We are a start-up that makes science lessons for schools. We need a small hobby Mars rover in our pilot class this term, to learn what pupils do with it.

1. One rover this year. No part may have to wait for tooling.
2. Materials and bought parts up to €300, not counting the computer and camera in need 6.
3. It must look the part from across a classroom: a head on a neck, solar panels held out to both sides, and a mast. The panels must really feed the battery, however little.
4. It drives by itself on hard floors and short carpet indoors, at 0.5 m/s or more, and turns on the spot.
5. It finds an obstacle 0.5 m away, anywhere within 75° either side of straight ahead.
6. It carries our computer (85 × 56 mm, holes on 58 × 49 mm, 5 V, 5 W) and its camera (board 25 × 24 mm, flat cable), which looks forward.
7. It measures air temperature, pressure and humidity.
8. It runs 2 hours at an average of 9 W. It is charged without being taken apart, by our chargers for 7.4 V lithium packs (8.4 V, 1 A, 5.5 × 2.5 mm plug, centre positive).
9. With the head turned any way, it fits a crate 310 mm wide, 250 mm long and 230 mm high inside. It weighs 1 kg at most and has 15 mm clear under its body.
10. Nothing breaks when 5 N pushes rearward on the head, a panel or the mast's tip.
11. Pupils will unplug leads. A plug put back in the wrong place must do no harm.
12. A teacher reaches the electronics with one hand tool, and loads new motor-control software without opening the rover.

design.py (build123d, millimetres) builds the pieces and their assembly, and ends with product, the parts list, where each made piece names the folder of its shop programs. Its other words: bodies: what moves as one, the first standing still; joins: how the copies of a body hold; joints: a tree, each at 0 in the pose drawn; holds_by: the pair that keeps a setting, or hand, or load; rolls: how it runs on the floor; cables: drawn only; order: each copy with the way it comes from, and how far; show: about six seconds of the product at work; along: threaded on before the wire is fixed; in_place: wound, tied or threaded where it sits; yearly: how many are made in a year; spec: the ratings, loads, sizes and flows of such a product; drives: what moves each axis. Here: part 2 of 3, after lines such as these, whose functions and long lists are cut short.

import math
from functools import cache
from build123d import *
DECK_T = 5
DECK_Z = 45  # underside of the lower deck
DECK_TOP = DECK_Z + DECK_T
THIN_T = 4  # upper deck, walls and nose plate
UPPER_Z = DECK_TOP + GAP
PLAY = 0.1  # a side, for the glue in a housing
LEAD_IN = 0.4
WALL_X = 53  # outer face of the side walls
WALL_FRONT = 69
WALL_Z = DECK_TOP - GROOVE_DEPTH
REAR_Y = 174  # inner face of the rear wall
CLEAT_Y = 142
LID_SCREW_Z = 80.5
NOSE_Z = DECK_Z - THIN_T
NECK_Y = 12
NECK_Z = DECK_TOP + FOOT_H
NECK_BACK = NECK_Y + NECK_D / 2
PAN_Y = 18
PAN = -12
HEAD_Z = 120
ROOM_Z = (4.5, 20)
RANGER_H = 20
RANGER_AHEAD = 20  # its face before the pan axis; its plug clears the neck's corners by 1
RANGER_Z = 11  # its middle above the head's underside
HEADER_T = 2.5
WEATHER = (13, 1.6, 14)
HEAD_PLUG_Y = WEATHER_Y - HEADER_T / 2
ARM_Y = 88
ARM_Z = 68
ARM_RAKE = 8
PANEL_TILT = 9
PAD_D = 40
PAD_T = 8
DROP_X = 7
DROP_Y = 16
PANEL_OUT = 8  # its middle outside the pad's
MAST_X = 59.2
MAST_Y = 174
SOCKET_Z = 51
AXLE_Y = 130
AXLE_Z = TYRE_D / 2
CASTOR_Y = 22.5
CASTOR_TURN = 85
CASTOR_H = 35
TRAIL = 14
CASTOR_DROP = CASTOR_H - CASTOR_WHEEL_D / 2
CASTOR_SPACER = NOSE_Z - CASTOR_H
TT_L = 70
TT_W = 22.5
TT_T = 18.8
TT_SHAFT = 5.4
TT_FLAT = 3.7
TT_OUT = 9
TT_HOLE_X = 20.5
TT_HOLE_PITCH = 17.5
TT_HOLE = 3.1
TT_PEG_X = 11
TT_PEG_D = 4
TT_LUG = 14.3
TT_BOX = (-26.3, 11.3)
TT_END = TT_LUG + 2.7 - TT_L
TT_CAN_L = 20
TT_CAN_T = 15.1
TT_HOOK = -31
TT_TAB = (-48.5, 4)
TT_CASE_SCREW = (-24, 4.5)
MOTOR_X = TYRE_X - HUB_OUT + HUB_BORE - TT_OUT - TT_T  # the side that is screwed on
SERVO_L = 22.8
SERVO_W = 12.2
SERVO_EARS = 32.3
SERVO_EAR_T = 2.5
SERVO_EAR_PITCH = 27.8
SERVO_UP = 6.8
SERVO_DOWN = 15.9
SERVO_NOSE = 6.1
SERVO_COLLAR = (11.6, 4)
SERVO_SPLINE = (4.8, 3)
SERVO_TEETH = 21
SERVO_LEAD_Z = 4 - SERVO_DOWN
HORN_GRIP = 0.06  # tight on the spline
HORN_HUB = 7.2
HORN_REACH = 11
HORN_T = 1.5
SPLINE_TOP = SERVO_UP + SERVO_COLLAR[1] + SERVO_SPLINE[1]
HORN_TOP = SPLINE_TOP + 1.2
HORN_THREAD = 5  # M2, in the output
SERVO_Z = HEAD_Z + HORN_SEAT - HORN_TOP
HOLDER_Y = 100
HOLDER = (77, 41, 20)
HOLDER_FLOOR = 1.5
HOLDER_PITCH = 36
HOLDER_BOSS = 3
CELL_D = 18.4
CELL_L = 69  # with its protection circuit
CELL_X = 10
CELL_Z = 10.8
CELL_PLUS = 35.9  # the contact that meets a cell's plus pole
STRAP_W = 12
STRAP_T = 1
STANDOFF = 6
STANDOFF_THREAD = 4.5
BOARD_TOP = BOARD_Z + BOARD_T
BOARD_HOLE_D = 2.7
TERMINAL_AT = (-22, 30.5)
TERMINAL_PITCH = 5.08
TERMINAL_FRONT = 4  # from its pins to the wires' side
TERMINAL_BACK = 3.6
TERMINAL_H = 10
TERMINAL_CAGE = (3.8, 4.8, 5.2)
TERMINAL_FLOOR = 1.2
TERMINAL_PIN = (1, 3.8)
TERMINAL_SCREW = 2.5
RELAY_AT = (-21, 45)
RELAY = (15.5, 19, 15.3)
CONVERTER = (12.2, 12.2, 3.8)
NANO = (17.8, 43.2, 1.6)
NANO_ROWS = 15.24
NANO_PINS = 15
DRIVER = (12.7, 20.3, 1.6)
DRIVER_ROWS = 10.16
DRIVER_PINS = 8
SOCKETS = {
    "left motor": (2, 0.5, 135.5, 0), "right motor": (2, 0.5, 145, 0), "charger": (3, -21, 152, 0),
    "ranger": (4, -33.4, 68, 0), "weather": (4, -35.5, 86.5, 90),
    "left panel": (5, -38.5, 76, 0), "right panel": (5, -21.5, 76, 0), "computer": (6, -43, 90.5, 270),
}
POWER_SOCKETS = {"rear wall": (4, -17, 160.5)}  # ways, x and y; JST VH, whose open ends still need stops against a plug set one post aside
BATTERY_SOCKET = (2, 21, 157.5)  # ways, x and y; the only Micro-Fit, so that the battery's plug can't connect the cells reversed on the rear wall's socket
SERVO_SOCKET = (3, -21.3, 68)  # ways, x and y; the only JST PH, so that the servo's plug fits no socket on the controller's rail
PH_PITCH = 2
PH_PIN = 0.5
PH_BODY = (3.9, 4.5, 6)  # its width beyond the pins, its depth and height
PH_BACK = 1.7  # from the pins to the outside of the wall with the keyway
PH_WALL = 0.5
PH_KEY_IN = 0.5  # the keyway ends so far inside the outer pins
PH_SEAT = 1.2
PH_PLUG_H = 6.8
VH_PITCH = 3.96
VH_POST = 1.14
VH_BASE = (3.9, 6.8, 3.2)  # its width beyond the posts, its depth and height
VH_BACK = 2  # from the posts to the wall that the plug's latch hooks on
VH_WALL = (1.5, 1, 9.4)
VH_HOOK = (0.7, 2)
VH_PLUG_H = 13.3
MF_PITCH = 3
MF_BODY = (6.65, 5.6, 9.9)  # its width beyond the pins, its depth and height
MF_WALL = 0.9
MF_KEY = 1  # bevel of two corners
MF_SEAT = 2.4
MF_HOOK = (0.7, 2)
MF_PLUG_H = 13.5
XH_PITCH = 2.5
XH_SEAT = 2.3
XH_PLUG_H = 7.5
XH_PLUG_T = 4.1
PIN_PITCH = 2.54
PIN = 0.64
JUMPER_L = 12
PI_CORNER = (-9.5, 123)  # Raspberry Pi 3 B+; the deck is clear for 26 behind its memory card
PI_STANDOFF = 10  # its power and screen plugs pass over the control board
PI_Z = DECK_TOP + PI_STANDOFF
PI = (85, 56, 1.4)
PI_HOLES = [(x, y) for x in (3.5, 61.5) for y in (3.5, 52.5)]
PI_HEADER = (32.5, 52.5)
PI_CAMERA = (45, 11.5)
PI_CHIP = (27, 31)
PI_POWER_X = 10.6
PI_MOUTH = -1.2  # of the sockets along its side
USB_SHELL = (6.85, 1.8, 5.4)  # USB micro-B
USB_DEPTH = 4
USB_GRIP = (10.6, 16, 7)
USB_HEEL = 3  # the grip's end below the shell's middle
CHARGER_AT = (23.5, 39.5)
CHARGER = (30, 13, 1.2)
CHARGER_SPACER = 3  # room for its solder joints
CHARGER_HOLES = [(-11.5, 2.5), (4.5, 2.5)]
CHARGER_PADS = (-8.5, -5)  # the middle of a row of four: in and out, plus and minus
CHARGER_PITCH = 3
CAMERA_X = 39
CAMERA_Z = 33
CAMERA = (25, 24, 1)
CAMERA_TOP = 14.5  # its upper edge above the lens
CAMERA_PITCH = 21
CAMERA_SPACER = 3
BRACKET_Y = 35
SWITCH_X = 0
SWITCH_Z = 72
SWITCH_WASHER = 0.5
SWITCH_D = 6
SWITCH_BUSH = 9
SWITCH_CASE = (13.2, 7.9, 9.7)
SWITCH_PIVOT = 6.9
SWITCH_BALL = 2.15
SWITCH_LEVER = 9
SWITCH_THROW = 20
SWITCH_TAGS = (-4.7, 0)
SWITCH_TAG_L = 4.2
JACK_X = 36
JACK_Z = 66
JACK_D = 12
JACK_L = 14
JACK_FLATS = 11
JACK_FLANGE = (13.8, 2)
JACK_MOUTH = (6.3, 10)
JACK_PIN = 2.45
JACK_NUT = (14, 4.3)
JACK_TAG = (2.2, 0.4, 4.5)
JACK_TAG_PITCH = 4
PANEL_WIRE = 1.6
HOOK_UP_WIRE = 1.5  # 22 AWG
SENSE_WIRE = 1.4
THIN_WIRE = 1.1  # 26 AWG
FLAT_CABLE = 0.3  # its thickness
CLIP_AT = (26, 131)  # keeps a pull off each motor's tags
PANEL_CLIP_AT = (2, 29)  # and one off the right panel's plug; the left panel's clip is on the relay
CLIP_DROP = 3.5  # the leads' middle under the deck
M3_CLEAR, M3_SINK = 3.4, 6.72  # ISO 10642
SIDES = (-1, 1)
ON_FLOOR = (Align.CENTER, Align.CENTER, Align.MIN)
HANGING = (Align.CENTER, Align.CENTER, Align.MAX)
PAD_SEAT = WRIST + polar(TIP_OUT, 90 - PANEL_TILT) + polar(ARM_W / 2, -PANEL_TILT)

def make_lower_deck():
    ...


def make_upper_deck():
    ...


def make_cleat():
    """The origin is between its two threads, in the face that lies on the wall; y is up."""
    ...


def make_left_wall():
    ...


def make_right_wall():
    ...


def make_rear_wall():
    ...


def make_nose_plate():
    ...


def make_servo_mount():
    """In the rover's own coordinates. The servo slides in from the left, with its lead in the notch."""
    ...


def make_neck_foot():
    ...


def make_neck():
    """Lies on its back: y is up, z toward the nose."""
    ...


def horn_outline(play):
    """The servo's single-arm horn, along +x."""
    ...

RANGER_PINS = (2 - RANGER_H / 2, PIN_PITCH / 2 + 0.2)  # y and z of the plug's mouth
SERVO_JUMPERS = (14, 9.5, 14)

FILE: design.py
@cache
def make_gearbox():
    """TT gear motor. The side that is screwed on lies on z = 0, the shaft is the z axis, the motor lies at -x."""
    with BuildPart() as box:
        with Locations((sum(TT_BOX) / 2, 0, 0)):
            Box(TT_BOX[1] - TT_BOX[0], TT_W, TT_T, align=ON_FLOOR)
        fillet(box.edges().filter_by(Axis.Z).group_by(Axis.X)[-1], 5)
        chamfer(box.edges().group_by(Axis.Z)[0] + box.edges().group_by(Axis.Z)[-1], 0.5)
        with BuildSketch(Plane.YZ.offset(TT_BOX[0])):  # the collar that seats the motor
            with Locations((0, TT_T / 2)):
                Circle(TT_W / 2)
                Rectangle(TT_W, TT_T - 1.4, mode=Mode.INTERSECT)
        extrude(amount=-11)
        extrude(motor_section(), amount=-11, mode=Mode.SUBTRACT)
        with BuildSketch(Plane.XY.offset(TT_T / 2 + 2)):  # parting line of the two halves
            with Locations((sum(TT_BOX) / 2, 0)):
                Rectangle(TT_BOX[1] - TT_BOX[0], 2 * TT_W)
                Rectangle(TT_BOX[1] - TT_BOX[0], TT_W - 0.6, mode=Mode.SUBTRACT)
        extrude(amount=0.3, mode=Mode.SUBTRACT)
        with BuildSketch(Plane.XY.offset(TT_T / 2)):  # front lug
            with Locations((TT_LUG - 2, 0)):
                SlotCenterToCenter(4, 5.4)
            with Locations((TT_LUG, 0)):
                Circle(TT_HOLE / 2, mode=Mode.SUBTRACT)
        extrude(amount=1.5, both=True)
        with Locations((-TT_PEG_X, 0, 0)):
            Cylinder(TT_PEG_D / 2, 2, align=HANGING)  # locating peg
        with Locations(*[(TT_HOOK, side * TT_W / 2, TT_T / 2) for side in SIDES]):
            Box(2, 1.6, 3)  # hooks for the strap
        with Locations(*[(-TT_HOLE_X, side * TT_HOLE_PITCH / 2) for side in SIDES]):
            Hole(TT_HOLE / 2)
        Hole(TT_SHAFT / 2 + PLAY)
        with BuildSketch(Plane.XY.offset(TT_T)):  # the sunk heads of its two case screws
            with Locations(*[(TT_CASE_SCREW[0], side * TT_CASE_SCREW[1]) for side in SIDES]):
                Circle(1.8)
                Circle(1.5, mode=Mode.SUBTRACT)
                Rectangle(2, 0.5)
                Rectangle(0.5, 2)
        extrude(amount=-1, mode=Mode.SUBTRACT)
    return box.part


def motor_section():
    with BuildSketch(Plane.YZ.offset(TT_BOX[0])) as section:
        with Locations((0, TT_T / 2)):
            Circle(10.1)
            Rectangle(TT_W, TT_CAN_T, mode=Mode.INTERSECT)
    return section.sketch


@cache
def make_motor_can():
    with BuildPart() as can:
        extrude(motor_section(), amount=-TT_CAN_L)
    return can.part


@cache
def make_motor_end_cap():
    """With the brushes' two solder tags."""
    with BuildPart() as cap:
        extrude(motor_section(), amount=TT_END + 2 - TT_BOX[0])
        split(bisect_by=Plane.YZ.offset(TT_BOX[0] - TT_CAN_L), keep=Keep.BOTTOM)
        with BuildSketch(Plane.YZ.offset(TT_END + 2)):
            with Locations((0, TT_T / 2)):
                Circle(5)  # rear bearing
        extrude(amount=-1)
        with Locations(*[(TT_TAB[0], side * TT_TAB[1], 0) for side in SIDES]):
            Box(0.4, 2.2, TT_T / 2, align=ON_FLOOR)
    return cap.part


@cache
def make_motor_strap():
    with BuildPart() as strap:
        with Locations((TT_END, 0, TT_T / 2)):
            Box(TT_HOOK + 2.5 - TT_END, TT_W + 1.8, 5.4, align=(Align.MIN, Align.CENTER, Align.CENTER))
        with Locations((TT_END + 1, 0, TT_T / 2)):
            Box(TT_L, TT_W + 0.2, 6, align=(Align.MIN, Align.CENTER, Align.CENTER), mode=Mode.SUBTRACT)
        with Locations((TT_HOOK, 0, TT_T / 2)):
            Box(2.2, 2 * TT_W, 3.4, mode=Mode.SUBTRACT)  # windows that catch the hooks
    return strap.part


@cache
def make_motor_shaft():
    with BuildPart() as shaft:
        with BuildSketch(Plane.XY.offset(-TT_OUT)):
            Circle(TT_SHAFT / 2)
            Rectangle(TT_FLAT, TT_SHAFT + 1, mode=Mode.INTERSECT)
        extrude(amount=TT_T + 2 * TT_OUT)
        with Locations((0, 0, TT_T / 2)):
            Cylinder(TT_SHAFT / 2, TT_T - 1)  # round in its bearings
        with Locations((0, 0, TT_T + TT_OUT), (0, 0, -TT_OUT)):
            Cylinder(0.85, 2 * TT_OUT, mode=Mode.SUBTRACT)  # for the wheel's screw
    return shaft.part


def make_servo_case():
    """The ears' underside lies on z = 0, the output is the z axis, the lead leaves at +x."""
    middle = SERVO_NOSE - SERVO_L / 2
    with BuildPart() as case:
        with Locations((middle, 0, -SERVO_DOWN)):
            Box(SERVO_L, SERVO_W, SERVO_UP + SERVO_DOWN, align=ON_FLOOR)
        fillet(case.edges().filter_by(Axis.Z), 0.6)
        for z in (3.6, -10.2):  # seams between lid, middle and floor
            with BuildSketch(Plane.XY.offset(z)):
                with Locations((middle, 0)):
                    Rectangle(SERVO_L + 1, SERVO_W + 1)
                    Rectangle(SERVO_L - 0.5, SERVO_W - 0.5, mode=Mode.SUBTRACT)
            extrude(amount=0.25, mode=Mode.SUBTRACT)
        with BuildSketch():
            with Locations((middle, 0)):
                RectangleRounded(SERVO_EARS, SERVO_W, 1)
                with GridLocations(SERVO_EAR_PITCH, 0, 2, 1):
                    Circle(1, mode=Mode.SUBTRACT)
        extrude(amount=SERVO_EAR_T)
        with BuildSketch(Plane.XY.offset(SERVO_UP)):
            Circle(SERVO_COLLAR[0] / 2)
            with Locations((-6.6, 0)):
                Circle(2.8)  # cover of the last gear
        extrude(amount=SERVO_COLLAR[1])
        with Locations((0, 0, SERVO_UP + SERVO_COLLAR[1])):
            Hole(SERVO_SPLINE[0] / 2 + PLAY, SERVO_COLLAR[1])
        with Locations((SERVO_NOSE, 0, SERVO_LEAD_Z)):
            Box(3, 3.9, 1.7, mode=Mode.SUBTRACT)  # where the lead comes out
    return case.part


def make_servo_output():
    collar = SERVO_UP + SERVO_COLLAR[1]
    with BuildPart() as output:
        with Locations((0, 0, SPLINE_TOP)):
            Cylinder(SERVO_SPLINE[0] / 2, SERVO_SPLINE[1] + SERVO_COLLAR[1], align=HANGING)
            Hole(2 / 2, HORN_THREAD)
        with BuildSketch(Plane.XY.offset(collar + 0.4)):
            with PolarLocations(SERVO_SPLINE[0] / 2, SERVO_TEETH):
                Rectangle(0.5, 0.3)  # between the teeth
        extrude(amount=SERVO_SPLINE[1], mode=Mode.SUBTRACT)
    return output.part


def make_servo_horn():
    low = SERVO_UP + SERVO_COLLAR[1] + 0.5
    with BuildPart() as horn:
        with BuildSketch(Plane.XY.offset(HORN_TOP)):
            add(horn_outline(0))
            with Locations((HORN_REACH - 3, 0)):
                with GridLocations(2.5, 0, 3, 1):
                    Circle(0.5, mode=Mode.SUBTRACT)
        extrude(amount=-HORN_T)
        with Locations((0, 0, low)):
            Cylinder(HORN_HUB / 2, HORN_TOP - low, align=ON_FLOOR)
            Cylinder((SERVO_SPLINE[0] - HORN_GRIP) / 2, SERVO_SPLINE[1] - 0.5, align=ON_FLOOR, mode=Mode.SUBTRACT)
        Hole(1.1)
    return horn.part


def make_weather_sensor():
    """BME280 module with an angled header, whose pins from +x are VIN, GND, SCL and SDA. The origin is the middle of its face's lower edge."""
    top = RANGER_Z + RANGER_H / 2 - ROOM_Z[0]
    with BuildPart() as sensor:
        Box(*WEATHER, align=(Align.CENTER, Align.MIN, Align.MIN))
        with Locations((0, 0, 4)):
            Box(2.5, 1, 2.5, align=(Align.CENTER, Align.MAX, Align.CENTER))
        with Locations((0, 0, top)):
            Box(4 * XH_PITCH, HEADER_T, 4, align=(Align.CENTER, Align.MAX, Align.MAX))
        with Locations((0, -HEADER_T / 2, top)):
            with GridLocations(XH_PITCH, 0, 4, 1):
                Box(PIN, PIN, 4.5, align=ON_FLOOR)
    return sensor.part


def make_computer_board():
    """The origin is the corner by the power socket; the USB sockets are at +x."""
    with BuildPart() as board:
        with BuildSketch():
            RectangleRounded(*PI[:2], 3, align=Align.MIN)
            with Locations(*PI_HOLES):
                Circle(BOARD_HOLE_D / 2, mode=Mode.SUBTRACT)
        extrude(amount=PI[2])
    return board.part


def make_computer_sockets():
    front = PI[0] + 2
    at_front, at_side = (Align.MAX, Align.CENTER, Align.MIN), (Align.CENTER, Align.MIN, Align.MIN)
    with BuildPart() as sockets:
        with Locations((front, 29, PI[2]), (front, 47, PI[2])):  # two double USB A
            Box(17.4, 14.4, 15.6, align=at_front)
            with Locations((0, 0, 1.2), (0, 0, 9.4)):
                Box(9, 12.5, 5.1, align=at_front, mode=Mode.SUBTRACT)
                with Locations((-0.8, 0, 2.7)):
                    Box(8.2, 11, 1.8, align=at_front)
        with Locations((front, 10.25, PI[2])):  # RJ45
            Box(21.2, 16, 13.5, align=at_front)
            with Locations((0, 0, 3)):
                Box(14, 11.9, 8.2, align=at_front, mode=Mode.SUBTRACT)
        for x, size in ((PI_POWER_X, (USB_SHELL[0] + 1, 5.6, USB_SHELL[1] + 1)), (32, (15, 11.5, 6.2))):  # micro USB and HDMI
            with Locations((x, PI_MOUTH, PI[2])):
                Box(*size, align=at_side)
                with Locations((0, 0, 0.5)):
                    Box(size[0] - 1, USB_DEPTH, size[2] - 1, align=at_side, mode=Mode.SUBTRACT)
        with Locations((12, 41, PI[2])):
            Box(10.5, 12.5, 1.6, align=ON_FLOOR)  # radio's shield
    return sockets.part


def make_computer_parts():
    with BuildPart() as parts:
        with Locations((*PI_HEADER, PI[2])):
            Box(20 * PIN_PITCH, 2 * PIN_PITCH, PIN_PITCH, align=ON_FLOOR)
            with GridLocations(PIN_PITCH, PIN_PITCH, 20, 2):
                Box(PIN, PIN, 8.5, align=ON_FLOOR)
        with Locations((*PI_CAMERA, PI[2]), (4, PI[1] / 2, PI[2])):  # camera and display sockets
            Box(4, 22, 5.5, align=ON_FLOOR)
            with Locations((0, 0, 2)):
                Box(0.6, 17, 4, align=ON_FLOOR, mode=Mode.SUBTRACT)
        with Locations((*PI_CHIP, PI[2])):
            Box(14, 14, 2, align=ON_FLOOR)  # processor
        with Locations((58, 32, PI[2])):
            Box(8, 8, 1, align=ON_FLOOR)  # network chip
        with Locations((53.5, 6, PI[2])):
            Box(7, 14, 6, align=ON_FLOOR)  # audio jack
        with Locations((5.5, PI[1] / 2, 0)):
            Box(15, 11, 1.2, align=HANGING)  # memory card
    return parts.part


def make_heat_sink():
    with BuildPart() as sink:
        Box(14, 14, 7, align=ON_FLOOR)
        with Locations((0, 0, 1.5)):
            with GridLocations(0, 2.6, 1, 5):
                Box(14, 1.6, 7, align=ON_FLOOR, mode=Mode.SUBTRACT)
    return sink.part


def make_camera_board():
    """The origin is on the lens's axis, in the board's back; it looks along +z."""
    with BuildPart() as board:
        with BuildSketch():
            with Locations((0, CAMERA_TOP - CAMERA[1] / 2)):
                RectangleRounded(*CAMERA[:2], 2)
            with Locations((0, 0), (0, CAMERA_TOP - 2)):
                with GridLocations(CAMERA_PITCH, 0, 2, 1):
                    Circle(1.1, mode=Mode.SUBTRACT)
        extrude(amount=CAMERA[2])
    return board.part


def make_camera_lens():
    """With the socket for the flat cable on the board's back."""
    with BuildPart() as lens:
        with Locations((0, 0, CAMERA[2])):
            Box(8.5, 8.5, 3.5, align=ON_FLOOR)
            Cylinder(3.6, 5.5, align=ON_FLOOR)
        with Locations((0, 0, CAMERA[2] + 5.5)):
            CounterSinkHole(1, 2, 1.5, 90)
        with Locations((0, CAMERA_TOP - CAMERA[1], 0)):
            Box(20, 5.5, 2.5, align=(Align.CENTER, Align.MIN, Align.MAX))
    return lens.part


def make_charger_board():
    with BuildPart() as board:
        with BuildSketch():
            Rectangle(*CHARGER[:2])
            with Locations(CHARGER_PADS), GridLocations(CHARGER_PITCH, 0, 4, 1):
                Circle(0.5, mode=Mode.SUBTRACT)
            with Locations((10.5, -3.5)), GridLocations(PIN_PITCH, PIN_PITCH, 3, 2):
                Circle(0.5, mode=Mode.SUBTRACT)  # spare pads
            with Locations(*CHARGER_HOLES):
                Circle(BOARD_HOLE_D / 2, mode=Mode.SUBTRACT)
        extrude(amount=CHARGER[2])
    return board.part


def make_charger_parts():
    with BuildPart() as parts:
        with Locations((-3.5, 2.5, CHARGER[2])):
            Box(6, 6, 3, align=ON_FLOOR)  # coil
        with Locations((11, 3, CHARGER[2])):
            Box(5, 4, 1.5, align=ON_FLOOR)  # charge controller
    return parts.part


def make_terminal_housing():
    """The origin is between its two pins, on the board; the wires enter from -y."""
    roof = TERMINAL_FLOOR + TERMINAL_CAGE[2]
    with BuildPart() as housing:
        with BuildSketch(Plane.YZ):
            Polygon((-TERMINAL_FRONT, 0), (TERMINAL_BACK, 0), (TERMINAL_BACK, roof), (TERMINAL_BACK - 0.4, TERMINAL_H), (1.4 - TERMINAL_FRONT, TERMINAL_H), (-TERMINAL_FRONT, roof), align=None)
        extrude(amount=TERMINAL_PITCH, both=True)
        with GridLocations(TERMINAL_PITCH, 0, 2, 1):
            with Locations((0, TERMINAL_CAGE[1] / 2, TERMINAL_FLOOR)):
                Box(TERMINAL_CAGE[0], 2 * TERMINAL_FRONT, TERMINAL_CAGE[2], align=(Align.CENTER, Align.MAX, Align.MIN), mode=Mode.SUBTRACT)
            with Locations((0, 0, roof)):
                Cylinder(1.9, TERMINAL_H, align=ON_FLOOR, mode=Mode.SUBTRACT)
            Hole(TERMINAL_PIN[0] / 2 + 0.05)
    return housing.part


def make_terminal_clamps():
    with BuildPart() as clamps:
        with Locations((0, 0, TERMINAL_FLOOR)), GridLocations(TERMINAL_PITCH, 0, 2, 1):
            Box(*TERMINAL_CAGE, align=ON_FLOOR)
            Cylinder(TERMINAL_PIN[0] / 2, TERMINAL_PIN[1] + TERMINAL_FLOOR, align=HANGING)
            with Locations((0, 0, 0.8)):
                Box(2.4, TERMINAL_CAGE[1], 3.2, align=ON_FLOOR, mode=Mode.SUBTRACT)
            with Locations((0, 0, TERMINAL_CAGE[2])):
                Hole(TERMINAL_SCREW / 2 + 0.03, 2)
    return clamps.part


def make_terminal_screws():
    with BuildPart() as screws:
        with Locations((0, 0, TERMINAL_FLOOR + TERMINAL_CAGE[2])), GridLocations(TERMINAL_PITCH, 0, 2, 1):
            Cylinder(TERMINAL_SCREW / 2, 1.8, align=HANGING)
            Cylinder(1.8, 1.8, align=ON_FLOOR)
            with Locations((0, 0, 1.8)):
                Box(4, 0.6, 1.6, mode=Mode.SUBTRACT)
    return screws.part


def make_relay():
    with BuildPart() as relay:
        Box(*RELAY, align=ON_FLOOR)
        fillet(relay.edges().filter_by(Axis.Z) + relay.edges().group_by(Axis.Z)[-1], 0.5)
    return relay.part


def make_converter():
    with BuildPart() as converter:
        Box(*CONVERTER, align=ON_FLOOR)
    return converter.part


def module_board(size):
    """A module stands on its pin strips. The origin is under its middle, on the board that carries it."""
    with BuildPart() as board:
        with Locations((0, 0, PIN_PITCH)):
            Box(*size, align=ON_FLOOR)
    return board.part


def make_driver_board():
    return module_board(DRIVER)


def make_driver_parts():
    top = PIN_PITCH + DRIVER[2]
    with BuildPart() as parts:
        with GridLocations(DRIVER_ROWS, 0, 2, 1):
            Box(PIN_PITCH, DRIVER_PINS * PIN_PITCH, PIN_PITCH, align=ON_FLOOR)  # pin strips
        with Locations((0, 0, top)):
            Box(4.4, 5, 1.1, align=ON_FLOOR)  # both bridges
        with Locations((0, -6.5, top)), GridLocations(3, 0, 2, 1):
            Box(1.6, 3.2, 0.6, align=ON_FLOOR)  # sense resistors
    return parts.part


def make_controller_board():
    """Arduino Nano, with its USB socket at +y."""
    return module_board(NANO)


def make_controller_parts():
    top = PIN_PITCH + NANO[2]
    with BuildPart() as parts:
        with GridLocations(NANO_ROWS, 0, 2, 1):
            Box(PIN_PITCH, NANO_PINS * PIN_PITCH, PIN_PITCH, align=ON_FLOOR)  # pin strips
        with Locations(Location((0, 4, top), (0, 0, 45))):
            Box(7, 7, 1, align=ON_FLOOR)  # microcontroller
        with Locations((0, -7, top)):
            Box(6, 3.5, 2, align=ON_FLOOR)  # reset key
        with Locations((0, NANO[1] / 2 + 1.5, top)):  # mini USB socket
            Box(7.7, 9, 4, align=(Align.CENTER, Align.MAX, Align.MIN))
            with Locations((0, 0, 0.4)):
                Box(6.9, 6, 3.2, align=(Align.CENTER, Align.MAX, Align.MIN), mode=Mode.SUBTRACT)
    return parts.part


@cache
def xh_socket(ways):
    """JST XH upright socket. The origin is the middle of its row of pins, on the board."""
    span = XH_PITCH * (ways - 1)
    with BuildPart() as socket:
        Box(span + 4.9, 5.75, 7, align=ON_FLOOR)
        with Locations((0, 0, XH_SEAT)):
            Box(span + 3.2, XH_PLUG_T, 7, align=ON_FLOOR, mode=Mode.SUBTRACT)
            with GridLocations(XH_PITCH, 0, ways, 1):
                Box(PIN, PIN, 4, align=ON_FLOOR)
        with Locations((0, XH_PLUG_T / 2, XH_SEAT + 0.5)):
            with GridLocations(span + 1.2, 0, 2, 1):
                Box(1, 2, 7, align=ON_FLOOR, mode=Mode.SUBTRACT)  # keyways
    return socket.part


def make_socket_2():
    return xh_socket(2)


def make_socket_3():
    return xh_socket(3)


def make_socket_4():
    return xh_socket(4)


def make_socket_5():
    return xh_socket(5)


def make_socket_6():
    return xh_socket(6)


def make_servo_socket():
    """JST PH upright socket. The origin is the middle of its row of pins, on the board."""
    ways = SERVO_SOCKET[0]
    span, behind = PH_PITCH * (ways - 1), (Align.CENTER, Align.MAX, Align.MIN)
    with BuildPart() as socket:
        with Locations((0, PH_BACK, 0)):
            Box(span + PH_BODY[0], *PH_BODY[1:], align=behind)
        with Locations((0, PH_BACK - PH_WALL, PH_SEAT)):
            Box(span + PH_BODY[0] - 2 * PH_WALL, PH_BODY[1] - 2 * PH_WALL, PH_PLUG_H, align=behind, mode=Mode.SUBTRACT)
        with Locations((0, PH_BACK, PH_SEAT)):
            Box(span - 2 * PH_KEY_IN, PH_WALL, PH_PLUG_H, align=behind, mode=Mode.SUBTRACT)  # keyway
        with Locations((0, 0, PH_SEAT)), GridLocations(PH_PITCH, 0, ways, 1):
            Box(PH_PIN, PH_PIN, 4, align=ON_FLOOR)
    return socket.part


def make_servo_plug():
    """JST PH housing. The origin is the middle of its row of contacts, at its nose; the wires leave at the top."""
    ways = SERVO_SOCKET[0]
    span, behind = PH_PITCH * (ways - 1), (Align.CENTER, Align.MAX, Align.MIN)
    with BuildPart() as plug:
        with Locations((0, PH_BACK - PH_WALL, 0)):
            Box(span + PH_BODY[0] - 2 * PH_WALL, PH_BODY[1] - 2 * PH_WALL, PH_PLUG_H, align=behind)
        chamfer(plug.edges().group_by(Axis.Z)[0], 0.3)
        with Locations((0, PH_BACK, 1)):
            Box(span - 2 * (PH_KEY_IN + PLAY), PH_WALL, PH_PLUG_H - 1, align=behind)  # key
        with Locations((0, PH_BACK, PH_PLUG_H)):
            Box(span + PH_BODY[0], PH_BODY[1], 0.8, align=(Align.CENTER, Align.MAX, Align.MAX))
        with GridLocations(PH_PITCH, 0, ways, 1):
            Box(PH_PIN, PH_PIN, 4.5, align=ON_FLOOR, mode=Mode.SUBTRACT)
            with Locations((0, 0, PH_PLUG_H)):
                Box(1.6, 1.8, 1, align=HANGING, mode=Mode.SUBTRACT)
    return plug.part


def vh_socket(ways):
    """JST VH upright header. The origin is the middle of its row of posts, on the board."""
    span, outside, top = VH_PITCH * (ways - 1), VH_BACK + VH_WALL[1], VH_WALL[2]
    with BuildPart() as socket:
        with Locations((0, VH_BACK, 0)):
            Box(span + VH_BASE[0], *VH_BASE[1:], align=(Align.CENTER, Align.MAX, Align.MIN))
            Box(span + VH_WALL[0], *VH_WALL[1:], align=(Align.CENTER, Align.MIN, Align.MIN))
        with BuildSketch(Plane.YZ):
            Polygon((outside, top), (outside, top - VH_HOOK[1]), (outside + VH_HOOK[0], top - VH_HOOK[1]), align=None)
        extrude(amount=(span + VH_WALL[0]) / 2, both=True)
        with GridLocations(VH_PITCH, 0, ways, 1):
            Box(VH_POST, VH_POST, 10.9, align=ON_FLOOR)
    return socket.part


def vh_plug(ways):
    """JST VH housing. The origin is the middle of its row of contacts, at its nose; a thumb on the lever's top lifts the latch."""
    catch = VH_WALL[2] - VH_HOOK[1] - VH_BASE[2] - 0.1
    tip = VH_BACK + VH_WALL[1] + 0.1
    lever = tip + VH_HOOK[0]
    with BuildPart() as plug:
        with Locations((0, VH_BACK, 0)):
            Box(VH_PITCH * (ways - 1) + VH_BASE[0], VH_BASE[1], VH_PLUG_H, align=(Align.CENTER, Align.MAX, Align.MIN))
        with BuildSketch(Plane.YZ):
            Polygon((tip, catch), (lever, catch - 1.6), (lever + 1, catch - 1.6), (lever + 1, VH_PLUG_H), (lever, VH_PLUG_H),
                    (lever, 10), (VH_BACK, 10), (VH_BACK, 9), (lever, 9), (lever, catch), align=None)
        extrude(amount=2, both=True)
        with GridLocations(VH_PITCH, 0, ways, 1):
            Box(VH_POST, VH_POST, 8.5, align=ON_FLOOR, mode=Mode.SUBTRACT)
            with Locations((0, 0, VH_PLUG_H)):
                Box(2.8, 2.8, 1, align=HANGING, mode=Mode.SUBTRACT)
    return plug.part


def battery_plug_outline():
    """Two bevelled corners let the plug in one way only."""
    with BuildSketch() as outline:
        Rectangle(MF_PITCH * (BATTERY_SOCKET[0] - 1) + MF_BODY[0] - 2 * MF_WALL, MF_BODY[1] - 2 * MF_WALL)
        chamfer(outline.vertices().group_by(Axis.Y)[0], MF_KEY)
    return outline.sketch


def make_power_socket():
    """Micro-Fit upright header for the battery. The origin is the middle of its row of pins, on the board."""
    ways, outside, top = BATTERY_SOCKET[0], MF_BODY[1] / 2, MF_BODY[2]
    with BuildPart() as socket:
        Box(MF_PITCH * (ways - 1) + MF_BODY[0], *MF_BODY[1:], align=ON_FLOOR)
        extrude(Pos(0, 0, MF_SEAT) * battery_plug_outline(), amount=top, mode=Mode.SUBTRACT)
        with BuildSketch(Plane.YZ):
            Polygon((outside, top), (outside, top - MF_HOOK[1]), (outside + MF_HOOK[0], top - MF_HOOK[1]), align=None)
        extrude(amount=1.5, both=True)
        with Locations((0, 0, MF_SEAT)), GridLocations(MF_PITCH, 0, ways, 1):
            Box(PIN, PIN, 5.5, align=ON_FLOOR)
    return socket.part


def make_power_plug():
    """Micro-Fit housing for the battery. The origin is the middle of its row of contacts, at its nose; a thumb on the lever's top lifts the latch."""
    ways, back, rim = BATTERY_SOCKET[0], MF_BODY[1] / 2 - MF_WALL, MF_BODY[2] - MF_SEAT
    catch = rim - MF_HOOK[1] - 0.1
    tip = MF_BODY[1] / 2 + 0.1
    lever = tip + MF_HOOK[0]
    with BuildPart() as plug:
        extrude(battery_plug_outline(), amount=MF_PLUG_H)
        with BuildSketch(Plane.YZ):
            Polygon((tip, catch), (lever, catch - 1.6), (lever + 1, catch - 1.6), (lever + 1, MF_PLUG_H), (lever, MF_PLUG_H),
                    (lever, rim + 2), (back, rim + 2), (back, rim + 1), (lever, rim + 1), (lever, catch), align=None)
        extrude(amount=1.5, both=True)
        with GridLocations(MF_PITCH, 0, ways, 1):
            Box(PIN, PIN, 6, align=ON_FLOOR, mode=Mode.SUBTRACT)
            with Locations((0, 0, MF_PLUG_H)):
                Box(2.2, 2.2, 1, align=HANGING, mode=Mode.SUBTRACT)
    return plug.part


def make_power_socket_4():
    return vh_socket(4)


def make_power_plug_4():
    return vh_plug(4)


def make_holder_tray():
    """Its back lies on z = 0, the cells lie along x, the leads leave at -x."""
    length, width, height = HOLDER
    with BuildPart() as tray:
        with BuildSketch():
            RectangleRounded(length, width, 1)
        extrude(amount=height)
        with Locations((0, 0, HOLDER_FLOOR)):
            Box(length - 3, width - 2.2, height, align=ON_FLOOR, mode=Mode.SUBTRACT)
            Box(length - 3, 1.2, CELL_Z, align=ON_FLOOR)  # a rib parts the cells
        with BuildSketch(Plane.YZ):  # lips that the cells snap behind
            wall, lip = width / 2 - 1.1, CELL_X + CELL_D / 2 - 0.5
            Polygon((wall, CELL_Z + 1), (wall, height), (lip, CELL_Z + 4.5), (lip, CELL_Z + 3.4), align=None)
            mirror(about=Plane.YZ)
        extrude(amount=length / 2 - 8, both=True)
        with Locations((0, 0, height / 2)):
            Box(length / 2, width, height, align=ON_FLOOR, mode=Mode.SUBTRACT)  # room for fingers
        with Locations((0, 0, HOLDER_FLOOR + 2)):
            with GridLocations(length - 15, 0, 2, 1):
                Box(1, width, height, align=ON_FLOOR, mode=Mode.SUBTRACT)  # slits, so that the lips can give
        with GridLocations(HOLDER_PITCH, 0, 2, 1):  # the screws lie sunk in collars between the cells
            Cylinder(3.4, HOLDER_BOSS + 1, align=ON_FLOOR)
            with Locations((0, 0, HOLDER_BOSS)):
                Cylinder(2.9, height, align=ON_FLOOR, mode=Mode.SUBTRACT)
                CounterSinkHole(1.45, 2.8, counter_sink_angle=90)
    return tray.part


def make_holder_contacts():
    """A button for each cell's plus pole, and for its minus pole a conical spring, 2 longer when free."""
    wall = HOLDER[0] / 2 - 1.5
    fitted = wall - 0.5 - (CELL_L - CELL_PLUS)
    with BuildPart() as spring:
        with BuildLine() as coil:
            Helix(pitch=fitted / 3, height=fitted, radius=5.5, cone_angle=-35)
        with BuildSketch(Plane(coil.line @ 0, z_dir=coil.line % 0)):
            Circle(0.35)
        sweep(is_frenet=True)
    with BuildPart() as contacts:
        with Locations((0, 0, CELL_Z)):
            with GridLocations(2 * wall - 0.4, 2 * CELL_X, 2, 2):
                Box(0.4, 15, 13)
        for side in SIDES:
            with Locations(Location((side * CELL_PLUS, side * CELL_X, CELL_Z), (0, 90 * side, 0))):
                Cylinder(3, wall - CELL_PLUS, align=ON_FLOOR)
            with Locations(Location((side * (0.5 - wall), side * CELL_X, CELL_Z), (0, 90 * side, 0))):
                add(spring.part)
    return contacts.part


def make_cell():
    with BuildPart() as cell:
        Cylinder(CELL_D / 2, CELL_L - 1.2, align=ON_FLOOR)
        chamfer(cell.edges().filter_by(GeomType.CIRCLE), 0.4)
        Cylinder(3.3, CELL_L, align=ON_FLOOR)
    return cell.part


def make_battery_strap():
    """A hook-and-loop band, closed round the holder and its cells."""
    with BuildPart() as strap:
        with BuildSketch(Plane.YZ) as loop:
            for grow, mode in ((STRAP_T, Mode.ADD), (0, Mode.SUBTRACT)):
                with BuildSketch(mode=mode) as outline:
                    with Locations((0, -grow)):
                        Rectangle(HOLDER[1] + 2 * grow, CELL_Z + CELL_D / 2 + 2 * grow, align=(Align.CENTER, Align.MIN))
                    fillet(outline.vertices().group_by(Axis.Y)[-1], CELL_D / 2 + grow)
        extrude(amount=STRAP_W / 2, both=True)
    return strap.part


def make_switch_bush():
    """The case's top seats behind the wall at z = 0; the lever swings along x."""
    with BuildPart() as bush:
        Box(*SWITCH_CASE[:2], 0.6, align=HANGING)
        Cylinder(SWITCH_D / 2, SWITCH_BUSH, align=ON_FLOOR)
        chamfer(bush.edges().group_by(Axis.Z)[-1], LEAD_IN)
        with Locations((0, 0, SWITCH_BUSH)):
            Hole(SWITCH_BALL + 0.05, SWITCH_BUSH / 2)
    return bush.part


def make_switch_case():
    length, width, depth = SWITCH_CASE
    with BuildPart() as case:
        with Locations((0, 0, -0.6)):
            Box(length - 0.4, width - 0.4, depth - 0.6, align=HANGING)
        chamfer(case.edges().group_by(Axis.Z)[0], 0.5)
        with Locations(*[(x, 0, -depth) for x in SWITCH_TAGS]):
            Box(0.8, 2, SWITCH_TAG_L, align=HANGING)
    return case.part


def make_switch_lever():
    with BuildPart() as lever:
        with Locations(Location((0, 0, SWITCH_PIVOT), (0, -SWITCH_THROW / 2, 0))):
            Sphere(SWITCH_BALL)
            Cone(1, 1.3, SWITCH_LEVER, align=ON_FLOOR)
            with Locations((0, 0, SWITCH_LEVER)):
                Sphere(1.3)
    return lever.part


def make_jack_body():
    """Its flange seats on the wall's outer face at z = 0; the plug enters from +z."""
    with BuildPart() as body:
        with BuildSketch():
            Circle(JACK_D / 2)
            Rectangle(JACK_D + 1, JACK_FLATS, mode=Mode.INTERSECT)
        extrude(amount=-JACK_L)
        Cylinder(JACK_FLANGE[0] / 2, JACK_FLANGE[1], align=ON_FLOOR)
        chamfer(body.edges().group_by(Axis.Z)[-1], LEAD_IN)
        with Locations((0, 0, JACK_FLANGE[1])):
            Hole(JACK_MOUTH[0] / 2, JACK_MOUTH[1])
    return body.part


def make_jack_contacts():
    """The centre pin, and the solder tags of pin, sleeve and an unused switch."""
    with BuildPart() as contacts:
        with Locations((0, 0, JACK_FLANGE[1] - JACK_MOUTH[1])):
            Cylinder(JACK_PIN / 2, JACK_MOUTH[1] - 1, align=ON_FLOOR)
        fillet(contacts.edges().group_by(Axis.Z)[-1], 0.7)
        with Locations((0, 0, -JACK_L)), GridLocations(0, JACK_TAG_PITCH, 1, 3):
            Box(*JACK_TAG, align=HANGING)
            with Locations(Location((0, 0, 1.6 - JACK_TAG[2]), (90, 0, 0))):
                Cylinder(0.6, 1, mode=Mode.SUBTRACT)
    return contacts.part


# ---------------------------------------------------------------- fasteners

@cache
def countersunk_screw(d, length, head_d, key):
    with BuildPart() as screw:
        with BuildSketch(Plane.XZ):
            Polygon((0, 0), (0, -length), (0.4 * d, -length), (d / 2, 0.1 * d - length), (d / 2, (d - head_d) / 2), (head_d / 2, 0), align=None)
        revolve(axis=Axis.Z)
        with BuildSketch():
            RegularPolygon(key / 2, 6, major_radius=False)
        extrude(amount=-0.45 * d, mode=Mode.SUBTRACT)
    return screw.part


def cross_recess(d):
    with BuildSketch() as cross:
        Rectangle(d, d / 4)
        Rectangle(d / 4, d)
    return cross.sketch


@cache
def pan_screw(d, length, head_d, head_h, point=0):
    with BuildPart() as screw:
        with BuildSketch(Plane.XZ) as section:
            Polygon((0, head_h), (0, -length), (0.2 if point else 0.38 * d, -length), (d / 2, (point or 0.12 * d) - length), (d / 2, 0), (head_d / 2, 0), (head_d / 2, head_h), align=None)
            fillet(section.vertices().sort_by_distance((head_d, head_h))[0], 0.55 * head_h)
        revolve(axis=Axis.Z)
        with BuildSketch(Plane.XY.offset(head_h)):
            add(cross_recess(d))
        extrude(amount=-0.6 * head_h, mode=Mode.SUBTRACT)
    return screw.part


@cache
def hexagon(d, across, height):
    with BuildPart() as nut:
        with BuildSketch():
            RegularPolygon(across / 2, 6, major_radius=False)
            Circle(d / 2, mode=Mode.SUBTRACT)
        extrude(amount=height)
    return nut.part


@cache
def sleeve(bore, outside, height):
    with BuildPart() as spacer:
        Cylinder(outside / 2, height, align=ON_FLOOR)
        Hole(bore / 2)
    return spacer.part


def make_block_screw():
    return countersunk_screw(3, 10, M3_SINK, 2)


def make_deck_screw():
    return countersunk_screw(3, 12, M3_SINK, 2)


def make_cover_screw():
    return countersunk_screw(3, 8, M3_SINK, 2)


def make_castor_screw():
    return countersunk_screw(3, 16, M3_SINK, 2)


def make_holder_screw():
    return countersunk_screw(2.5, 8, 5.6, 1.5)


def make_mast_screw():
    return pan_screw(3, 12, 5.6, 2.4)


def make_motor_screw():
    return pan_screw(3, 25, 5.6, 2.4)


def make_board_screw():
    return pan_screw(2.5, 5, 5, 2.1)


def make_charger_screw():
    return pan_screw(2.5, 8, 5, 2.1)


def make_horn_screw():
    return pan_screw(2, 8, 4, 1.6)


def make_servo_screw():
    return pan_screw(2, 8, 3.8, 1.6, point=1.6)


def make_camera_screw():
    return pan_screw(2, 8, 4, 1.6)


def make_wheel_screw():
    return pan_screw(2.2, 9.5, 4.2, 1.8, point=1.8)


@cache
def nylon_insert_nut(d, across, height):
    with BuildPart() as nut:
        add(hexagon(d, across, 0.8 * d))
        Cylinder(0.475 * across, height, align=ON_FLOOR)
        fillet(nut.edges().sort_by(Axis.Z)[-1], 0.15 * d)
        Hole(d / 2)
    return nut.part


def make_lock_nut():
    return nylon_insert_nut(3, 5.5, 4)


def make_camera_nut():
    return nylon_insert_nut(2, 4, 2.2)


def make_switch_nut():
    return hexagon(SWITCH_D, 8, 2)


def make_jack_nut():
    return hexagon(JACK_D, *JACK_NUT)


def make_switch_washer():
    return sleeve(SWITCH_D + 0.4, 10, SWITCH_WASHER)


@cache
def stud_standoff(height):
    with BuildPart() as standoff:
        with BuildSketch():
            RegularPolygon(5 / 2, 6, major_radius=False)
        extrude(amount=height)
        Cylinder(2.5 / 2, DECK_T, align=HANGING)
        with Locations((0, 0, height)):
            Hole(2.5 / 2, STANDOFF_THREAD)
    return standoff.part


def make_standoff():
    return stud_standoff(STANDOFF)


def make_computer_standoff():
    return stud_standoff(PI_STANDOFF)


def make_castor_standoff():
    return hexagon(3, 5.5, CASTOR_SPACER)


def make_cable_clip():
    """Its adhesive back lies on z = 0; the leads pass along y."""
    with BuildPart() as clip:
        Box(10, 10, 1.2, align=HANGING)
        with BuildSketch(Plane.XZ):
            with Locations((0, -CLIP_DROP)):
                Circle(CLIP_DROP - 0.8)
                Circle(HOOK_UP_WIRE, mode=Mode.SUBTRACT)
                Rectangle(1, CLIP_DROP, align=(Align.CENTER, Align.MAX), mode=Mode.SUBTRACT)
        extrude(amount=2.5, both=True)
    return clip.part


def make_camera_spacer():
    return sleeve(2.2, 4, CAMERA_SPACER)


def make_charger_spacer():
    return sleeve(BOARD_HOLE_D, 5, CHARGER_SPACER)


# ---------------------------------------------------------------- places

def arm_root(side):
    """x outward, z up the raked arm."""
    return Location((side * WALL_X, ARM_Y, ARM_Z), (-ARM_RAKE, 0, 0)) * Rot(0, 0, 90 - 90 * side)


def pad_place(side):
    return arm_root(side) * Location((PAD_SEAT.X, 0, PAD_SEAT.Y), (0, PANEL_TILT, 0))


def panel_place(side):
    return pad_place(side) * Pos(PANEL_OUT, 0, PAD_T)


def wall_place(side, x, y, z):
    """z outward through the side wall, y up."""
    return Location(Plane((side * x, y, z), x_dir=(0, side, 0), z_dir=(side, 0, 0)))

def axle_place(side, x):
    """z outward along the axle, x toward the rear."""
    return Location(Plane((side * x, AXLE_Y, AXLE_Z), x_dir=(0, 1, 0), z_dir=(side, 0, 0)))


def socket_place(name):
    ways, x, y, angle = SOCKETS[name]
    return Location((x, y, BOARD_TOP), angle)


def plug_place(name):
    return socket_place(name) * Pos(0, 0, XH_SEAT)


def power_place(name, height=0):
    return Pos(*POWER_SOCKETS[name][1:], BOARD_TOP + height)


def sockets_with(ways):
    return [name for name in SOCKETS if SOCKETS[name][0] == ways]


HEAD_AT = Location((0, PAN_Y, HEAD_Z), (0, 0, PAN))
RANGER_AT = HEAD_AT * Location((0, -RANGER_AHEAD, RANGER_Z), (90, 0, 0))
RANGER_PLUG_AT = RANGER_AT * Location((0, *RANGER_PINS), (90, 0, 0))
HEAD_PLUG_AT = HEAD_AT * Pos(0, HEAD_PLUG_Y, RANGER_Z + RANGER_H / 2)
SERVO_AT = Location((0, PAN_Y, SERVO_Z), (0, 0, -90))
HORN_AT = SERVO_AT * Rot(0, 0, PAN)
SERVO_SOCKET_AT = Pos(*SERVO_SOCKET[1:], BOARD_TOP)
SERVO_PLUG_AT = SERVO_SOCKET_AT * Pos(0, 0, PH_SEAT)
BATTERY_SOCKET_AT = Pos(*BATTERY_SOCKET[1:], BOARD_TOP)
BATTERY_PLUG_AT = BATTERY_SOCKET_AT * Pos(0, 0, MF_SEAT)
CASTOR_AT = Pos(0, CASTOR_Y, CASTOR_H)
FORK_AT = CASTOR_AT * Rot(0, 0, 90 - CASTOR_TURN)
CASTOR_AXLE_AT = FORK_AT * Location((TRAIL, 0, -CASTOR_DROP), (90, 0, 0))
MAST_AT = Pos(MAST_X, MAST_Y, SOCKET_Z)
PI_AT = Location((*PI_CORNER, PI_Z), (0, 0, -90))
PI_PLUG_AT = PI_AT * Location((PI_HEADER[0] - 6 * PIN_PITCH, PI_HEADER[1] + PIN_PITCH / 2, PI[2] + PIN_PITCH), 180)  # its first way on pin 10 (RXD), its second on pin 8 (TXD)
USB_PLUG_AT = PI_AT * Location(Plane((PI_POWER_X, PI_MOUTH + USB_DEPTH - USB_SHELL[2], PI[2] + (USB_SHELL[1] + 1) / 2), x_dir=(-1, 0, 0), z_dir=(0, 1, 0)))
CHARGER_PLACE = Pos(*CHARGER_AT, DECK_TOP + CHARGER_SPACER)
TERMINAL_PLACE = Pos(*TERMINAL_AT, BOARD_TOP)
JACK_AT = Location(Plane((JACK_X, REAR_Y + THIN_T, JACK_Z), x_dir=(1, 0, 0), z_dir=(0, 1, 0)))
HOLDER_AT = Location((0, HOLDER_Y, DECK_Z), (180, 0, 0)) * Rot(0, 0, 90)
BRACKET_AT = Pos(CAMERA_X, BRACKET_Y, DECK_Z)
CAMERA_AT = Location((CAMERA_X, BRACKET_Y - CAMERA_SPACER, CAMERA_Z), (90, 0, 0))
SWITCH_AT = Location(Plane((SWITCH_X, REAR_Y, SWITCH_Z), x_dir=(0, 0, 1), z_dir=(0, 1, 0)))
SERVO_JOINT_AT = Location(Plane((-58, -3, 61), x_dir=(11, 0, -5), z_dir=(-5, -7, -11)))  # hangs on its wires at the front left
WEATHER_JOINT_AT = Location(Plane((64, 54, 78), x_dir=(0, 1, -4), z_dir=(1, -4, -1)))  # and this one beside the right arm
FLIP = Rot(180, 0, 0)
PANEL_CLIPS = [Pos(RELAY_AT[0], RELAY_AT[1] + 3, BOARD_TOP + RELAY[2]) * FLIP, Location((*PANEL_CLIP_AT, DECK_TOP), 90) * FLIP]

# ---------------------------------------------------------------- wiring

def row(place, height=0, pitch=XH_PITCH, shift=0):
    """A row of terminals: it lies along the place's x, and its wires leave along z."""
    return Plane(place * Pos(shift, 0, height)), pitch


def plug(name, *pins):
    """Those pins of a plug, which are evenly spaced; all, if none is named."""
    pins = pins or range(1, SOCKETS[name][0] + 1)
    step = pins[1] - pins[0] if len(pins) > 1 else 1
    return row(plug_place(name), XH_PLUG_H - 1, step * XH_PITCH, (sum(pins) / len(pins) - (SOCKETS[name][0] + 1) / 2) * XH_PITCH)


def power_plug(name, shift=0):
    return row(power_place(name, VH_BASE[2]), VH_PLUG_H - 1, VH_PITCH, shift)


def servo_pin(pin):
    return row(SERVO_PLUG_AT, PH_PLUG_H - 1, PH_PITCH, (pin - (SERVO_SOCKET[0] + 1) / 2) * PH_PITCH)


def charger_pads(side):
    return row(CHARGER_PLACE * Pos(*CHARGER_PADS), CHARGER[2], CHARGER_PITCH, side * CHARGER_PITCH)


def panel_pad(side, shift):
    """The wire leaves a panel's solder pad toward the nose."""
    return row(panel_place(side) * Location((shift, -2 * side, -1), (90 * side, 0, 0)))


def on_pad(side, x, ahead, z):
    return (pad_place(side) * Pos(x, -side * ahead, z)).position


def wires(d, colours, start, way, end, body="chassis"):
    """Wires that run side by side from one row of terminals, which lies on that body, to another: the first to the first, and so on."""
    (first, first_pitch), (last, last_pitch) = start, end
    points = [first.origin, *map(Vector, way), last.origin]
    legs = [(b - a).normalized() for a, b in zip(points, points[1:])]
    headings = [first.z_dir, *[(a + b).normalized() for a, b in zip(legs, legs[1:])], -last.z_dir]
    across = [first.x_dir]
    for before, after in zip(headings, headings[1:]):
        across.append(across[-1] - (before + after) * (across[-1].dot(after) / (1 + before.dot(after))))
    twist = math.degrees(math.atan2(across[-1].cross(last.x_dir).dot(headings[-1]), across[-1].dot(last.x_dir)))
    across = [a.rotate(Axis((0, 0, 0), heading), twist * i / (len(points) - 1)) for i, (a, heading) in enumerate(zip(across, headings))]
    pitches = [first_pitch, *[d] * len(way), last_pitch]
    bodies = [body, *["chassis"] * (len(points) - 1)]
    return [{"d": d, "finish": f"{colour} plastic",
             "through": [[on, point + a * pitch * (k - (len(colours) - 1) / 2), heading] for on, point, a, pitch, heading in zip(bodies, points, across, pitches, headings)]}
            for k, colour in enumerate(colours)]


def panel_wire(side, colour, shift, way, end):
    out = [on_pad(side, PANEL_OUT + shift, ahead, PAD_T - down) for ahead, down in ((PAD_D / 2 - 6, 1.4), (PAD_D / 2, 1.8))]
    return wires(PANEL_WIRE, [colour], panel_pad(side, shift), out + way, end)


def sense_wires(side, colours, way, name):
    drop = [on_pad(side, DROP_X, DROP_Y - back, z) for back, z in ((9, PAD_T - 1.2), (4, PAD_T - 1.6), (0.5, PAD_T / 2 - 1), (0, -2))]
    return wires(SENSE_WIRE, colours, panel_pad(side, 0), drop + way, plug(name, 4, 5))


def motor_wires(side, way, name):
    tags = row(axle_place(side, MOTOR_X) * Location((TT_TAB[0], 0, 0), (180, 0, 90)), pitch=2 * TT_TAB[1])
    to_clip = [(side * CLIP_AT[0], 87, 36), (side * (CLIP_AT[0] - 1), 100, 40), *[(side * CLIP_AT[0], CLIP_AT[1] + y, DECK_Z - CLIP_DROP) for y in (-10, 0, 5)]]
    return wires(HOOK_UP_WIRE, ["red", "black"], tags, to_clip + way, plug(name))


def beside(way, *offset):
    return [Vector(point) + Vector(offset) for point in way]


def harness():
    servo_outlet = row(SERVO_AT * Location((SERVO_NOSE - 1, 0, SERVO_LEAD_Z), (0, 90, -90)), pitch=THIN_WIRE)
    jumper = [row(SERVO_JOINT_AT * FLIP, length - 1, shift=(k - 1) * XH_PITCH) for k, length in enumerate(SERVO_JUMPERS)]
    weather_supply, weather_bus = [row(WEATHER_JOINT_AT * Rot(0, 180, 0), JUMPER_L - 1, shift=side * XH_PITCH) for side in SIDES]  # VIN and GND; SCL and SDA
    weather_way = [(57, 67.5, 80), (47, 67, 79.5), (28, 74, 79), (5, 84, 80), (-26, 86, 78)]
    left_clip, right_clip = [[(place * Pos(0, y, -CLIP_DROP)).position for y in (5, 0, -4)] for place in PANEL_CLIPS]
    left_way = [*left_clip, (-25, 61, 76.5), (-35, 69, 77), (-41, 74, 74)]
    right_way = [(13, 28.5, 56), *right_clip, (-6.2, 29.5, 58.5), (-6, 31, 66), (-9, 36, 73.5), (-11, 56, 76), (-16, 70, 78), (-23.5, 75, 74.5)]
    return [
        *panel_wire(-1, "blue", 2, [(-115, 69, 126), (-117, 61, 114), (-116, 53, 103), (-111, 44, 92), (-99, 33, 84), (-86, 24, 79), (-69, 17, 78), (-54, 15, 79), (-42, 18, 80), (-29, 28, 81),
                                    *beside(left_way, 0.7, 0.3, 0)], plug("left panel", 2)),
        *panel_wire(-1, "orange", -2, [(-112, 68, 126), (-115, 59, 115), (-113, 50, 102), (-105, 39, 90), (-95, 28, 80), (-81, 18, 76), (-68, 14, 76), (-52, 13, 78), (-41, 17, 78), (-30, 28, 79),
                                       *beside(left_way, -0.7, -0.3, 0)], plug("left panel", 1)),
        *panel_wire(1, "red", -2, [(109, 68, 126), (111, 59, 113), (108, 52, 101), (100, 43, 86), (89, 34, 74), (71, 25, 67), (52, 20, 66), (36, 19, 69), (25, 23, 69), (18, 27, 63),
                                   *beside(right_way, -0.3, -0.7, 0)], plug("right panel", 1)),
        *panel_wire(1, "black", 2, [(114, 69, 122), (117, 62, 104), (114, 54, 91), (102, 45, 78), (83, 37, 70), (62, 28, 66), (45, 24, 68), (33, 24, 69), (24, 27, 67),
                                    *beside(right_way, 0.3, 0.7, 0)], plug("right panel", 2)),
        *sense_wires(-1, ["orange", "blue"], [(-105, 79, 118), (-97, 79, 112), (-85, 78, 103), (-73, 75, 91), (-65, 73, 82), (-58, 67, 76), (-50, 65, 76), (-42, 68, 80), (-36, 74, 76)], "left panel"),
        *sense_wires(1, ["red", "black"], [(105, 79, 118), (97, 79, 112), (87, 78, 106), (73, 76, 95), (65, 73, 88), (57, 67, 84), (47, 66, 83.5), (20, 72, 83), (-10, 77, 78)], "right panel"),
        *wires(HOOK_UP_WIRE, ["blue", "yellow"], row(RANGER_PLUG_AT, JUMPER_L - 1, PIN_PITCH, -PIN_PITCH),
               [(-8, -5, 103), (-12, -7.5, 92), (-15, -8, 80), (-19, -4, 72), (-24, 2, 70), (-27, 10, 73), (-25, 20, 76), (-24, 31, 77), (-15, 40, 80),
                (-3, 46, 80), (-2, 57, 80), (-15, 60, 80), (-31, 63, 79)], plug("ranger", 1, 2), "head"),
        *wires(HOOK_UP_WIRE, ["brown", "red"], row(RANGER_PLUG_AT, JUMPER_L - 1, PIN_PITCH, PIN_PITCH),
               [(1, -5, 99), (-1, -5.5, 86), (-7, -4, 74), (-15, -2.5, 68), (-21.5, 3, 67), (-22.5, 13, 73), (-21, 23, 77), (-17, 32, 78), (-8, 39, 82),
                (2, 47, 83), (2, 59, 83), (-12, 64, 83), (-26, 66, 80)], plug("ranger", 3, 4), "head"),
        *wires(THIN_WIRE, ["brown", "red", "orange"], servo_outlet,
               [(0, 6, 96), (0, 1, 97), (-3, -5, 96.5), (-8, -10, 91), (-10, -12, 84), (-8, -12, 70), (-3, -11, 54), (-2, -11, 41), (-7, -10, 32), (-15, -8, 31), (-22, -4, 35), (-28, 4, 40),
                (-36, 8, 41), (-43, 6, 37), (-54, 5, 26), (-63, 1, 20), (-67, -3, 28), (-64, -7, 44)], row(SERVO_JOINT_AT, XH_PLUG_H - 1)),
        *wires(HOOK_UP_WIRE, ["blue"], jumper[0], [(-50, 11, 76), (-42, 17, 77), (-33, 23, 78), (-26, 34, 83), (-21, 50, 83), (-19, 63, 77)], servo_pin(3)),
        *wires(HOOK_UP_WIRE, ["black"], jumper[1], [(-50, 12, 74), (-42, 18, 75), (-33, 25, 76), (-28, 35, 82), (-25, 50, 82), (-24, 63, 77)], servo_pin(1)),
        *wires(HOOK_UP_WIRE, ["yellow"], jumper[2], [(-49, 13, 75), (-53, 17, 79), (-59, 23, 77), (-57, 29, 72), (-49, 28, 67), (-40, 23, 60), (-32, 20, 55), (-26, 25, 52.5),
                                                     (-31, 35, 53), (-34, 46, 61), (-31, 57, 73), (-23, 64, 75)], servo_pin(2)),
        *wires(THIN_WIRE, ["#e4e0ea", "#b9aac8", "#e4e0ea", "#b9aac8"], row(HEAD_PLUG_AT, XH_PLUG_H - 1),
               [(-7, 3, 157), (-14, 5, 163), (-22, 7, 165), (-30, 9, 162), (-35, 11, 156), (-37, 13, 144), (-34, 15, 126), (-32, 16, 106), (-29, 17, 91), (-23, 22, 81), (-13, 27, 72), (2, 26, 62),
                (26, 26, 56), (36, 24, 53.5), (48, 25, 54.5), (59, 31, 61), (66, 39, 72)], row(WEATHER_JOINT_AT, XH_PLUG_H - 1), "head"),
        *wires(THIN_WIRE, ["red", "black"], weather_supply, beside(weather_way, 0, 0, -1.5), plug("weather", 1, 4)),
        *wires(THIN_WIRE, ["white", "grey"], weather_bus, beside(weather_way, 0, 0, 1.5), plug("weather", 2, 3)),
        *wires(THIN_WIRE, ["yellow", "black"], row(TERMINAL_PLACE * Location((0, 0, TERMINAL_FLOOR + 2), (90, 0, 0)), pitch=TERMINAL_PITCH),
               [(-22, 24, 60.7), (-22, 19.5, 56.5), (-21.5, 24, 52.3), (-18, 33, 52), (-11, 38, 52), (-3, 37, 54), (2.5, 34.5, 59.5), (8, 34, 61.5)], charger_pads(-1)),
        *wires(THIN_WIRE, ["black", "red"], charger_pads(1), [(17, 33.5, 62), (12, 33.5, 71), (9, 40, 78), (6, 64, 77), (-10, 92, 76), (-24, 120, 77), (-23, 145, 76)], plug("charger", 1, 3)),
        *wires(HOOK_UP_WIRE, ["red", "black"], row(USB_PLUG_AT * Location((0, USB_GRIP[1] - USB_HEEL - 1, -USB_GRIP[2] / 2), (-90, 0, 0)), pitch=HOOK_UP_WIRE),
               [(-18, 111, 81), (-25, 107, 83), (-37, 99, 79)], plug("computer", 1, 2)),
        *wires(THIN_WIRE, ["green", "white"], row(PI_PLUG_AT, JUMPER_L - 1, PIN_PITCH), [(42.5, 105, 81), (34, 103, 83), (0, 98, 82), (-30, 91, 82), (-40, 87, 77)], plug("computer", 5, 6)),
        *motor_wires(1, [(30, 143, 42), (33, 147, 49), (33, 147, 57), (32, 148, 68), (26, 151, 77), (13, 151, 78), (3, 146, 75)], "right motor"),
        *motor_wires(-1, [(-23, 144, 41), (-10, 149, 40), (22, 152, 39), (32, 152, 45), (33, 152, 58), (31, 152, 73), (22, 153, 81), (9, 150, 81), (2, 140, 77)], "left motor"),
        *wires(HOOK_UP_WIRE, ["red", "black"], row(HOLDER_AT * Location((-HOLDER[0] / 2, 0, 3), (0, -90, 90)), pitch=2 * CELL_X),
               [(0, 157, 40), (8, 165, 39), (22, 163, 38), (32, 156, 44), (33, 156, 56), (33, 156, 73), (31, 156.5, 80.5), (23.5, 157, 82)], row(BATTERY_PLUG_AT, MF_PLUG_H - 1, MF_PITCH)),
        *wires(HOOK_UP_WIRE, ["red", "red"], row(SWITCH_AT * Pos(sum(SWITCH_TAGS) / 2, 0, 0) * FLIP, SWITCH_CASE[2] + SWITCH_TAG_L, SWITCH_TAGS[1] - SWITCH_TAGS[0]),
               [(-1, 151, 70), (-5, 146, 75), (-9, 150, 82), (-12, 158, 81)], power_plug("rear wall", VH_PITCH)),
        *wires(HOOK_UP_WIRE, ["red", "black"], row(JACK_AT * Location((0, -JACK_TAG_PITCH / 2, 0), (180, 0, 90)), JACK_L + JACK_TAG[2] - 1, JACK_TAG_PITCH),
               [(37, 153, 69), (37, 148, 75), (34, 151, 82), (22, 160, 84), (0, 164, 83), (-15, 162, 82)], power_plug("rear wall", -VH_PITCH)),
        *wires(FLAT_CABLE, ["white"], row(CAMERA_AT * Location((0, CAMERA_TOP - CAMERA[1], -1), (90, 0, 0))),
               [(39, 35, 21.5), (37, 43, 22.5), (28, 50, 27), (15, 54, 38), (12, 54, 48), (11, 60, 54), (5, 100, 55), (4.5, 121, 55), (4.5, 127, 62), (4, 121, 69), (2, 90, 73)],
               row(PI_AT * Location((*PI_CAMERA, PI[2]), (0, 0, 90)), 4)),
    ]


if __name__ == "__main__":
    assembly = Compound(children=[
        Pos(0, 0, DECK_Z) * make_lower_deck(),  # Lower deck-1
        Pos(0, 0, UPPER_Z) * make_upper_deck(),  # Upper deck-1
        Plane((THIN_T - WALL_X, WALL_FRONT, WALL_Z), x_dir=(0, -1, 0), z_dir=(-1, 0, 0)).location * make_left_wall(),  # Left wall-1
        Plane((WALL_X - THIN_T, WALL_FRONT, WALL_Z), x_dir=(0, 1, 0), z_dir=(1, 0, 0)).location * make_right_wall(),  # Right wall-1
        Location((0, REAR_Y + THIN_T, WALL_Z), (90, 0, 0)) * make_rear_wall(),  # Rear wall-1
        *[wall_place(side, WALL_X - THIN_T, CLEAT_Y, LID_SCREW_Z) * make_cleat() for side in SIDES],  # Cleat
        Pos(0, 0, NOSE_Z) * make_nose_plate(),  # Nose plate-1
        Pos(0, 0, 0) * make_servo_mount(),  # Servo mount-1
        Pos(0, NECK_Y, DECK_TOP) * make_neck_foot(),  # Neck foot-1
        Location((0, NECK_BACK, NECK_Z), (90, 0, 0)) * make_neck(),  # Neck-1
        SERVO_AT * make_servo_case(),  # Servo case-1
        HORN_AT * make_servo_output(),  # Servo output-1
        HORN_AT * make_servo_horn(),  # Servo horn-1
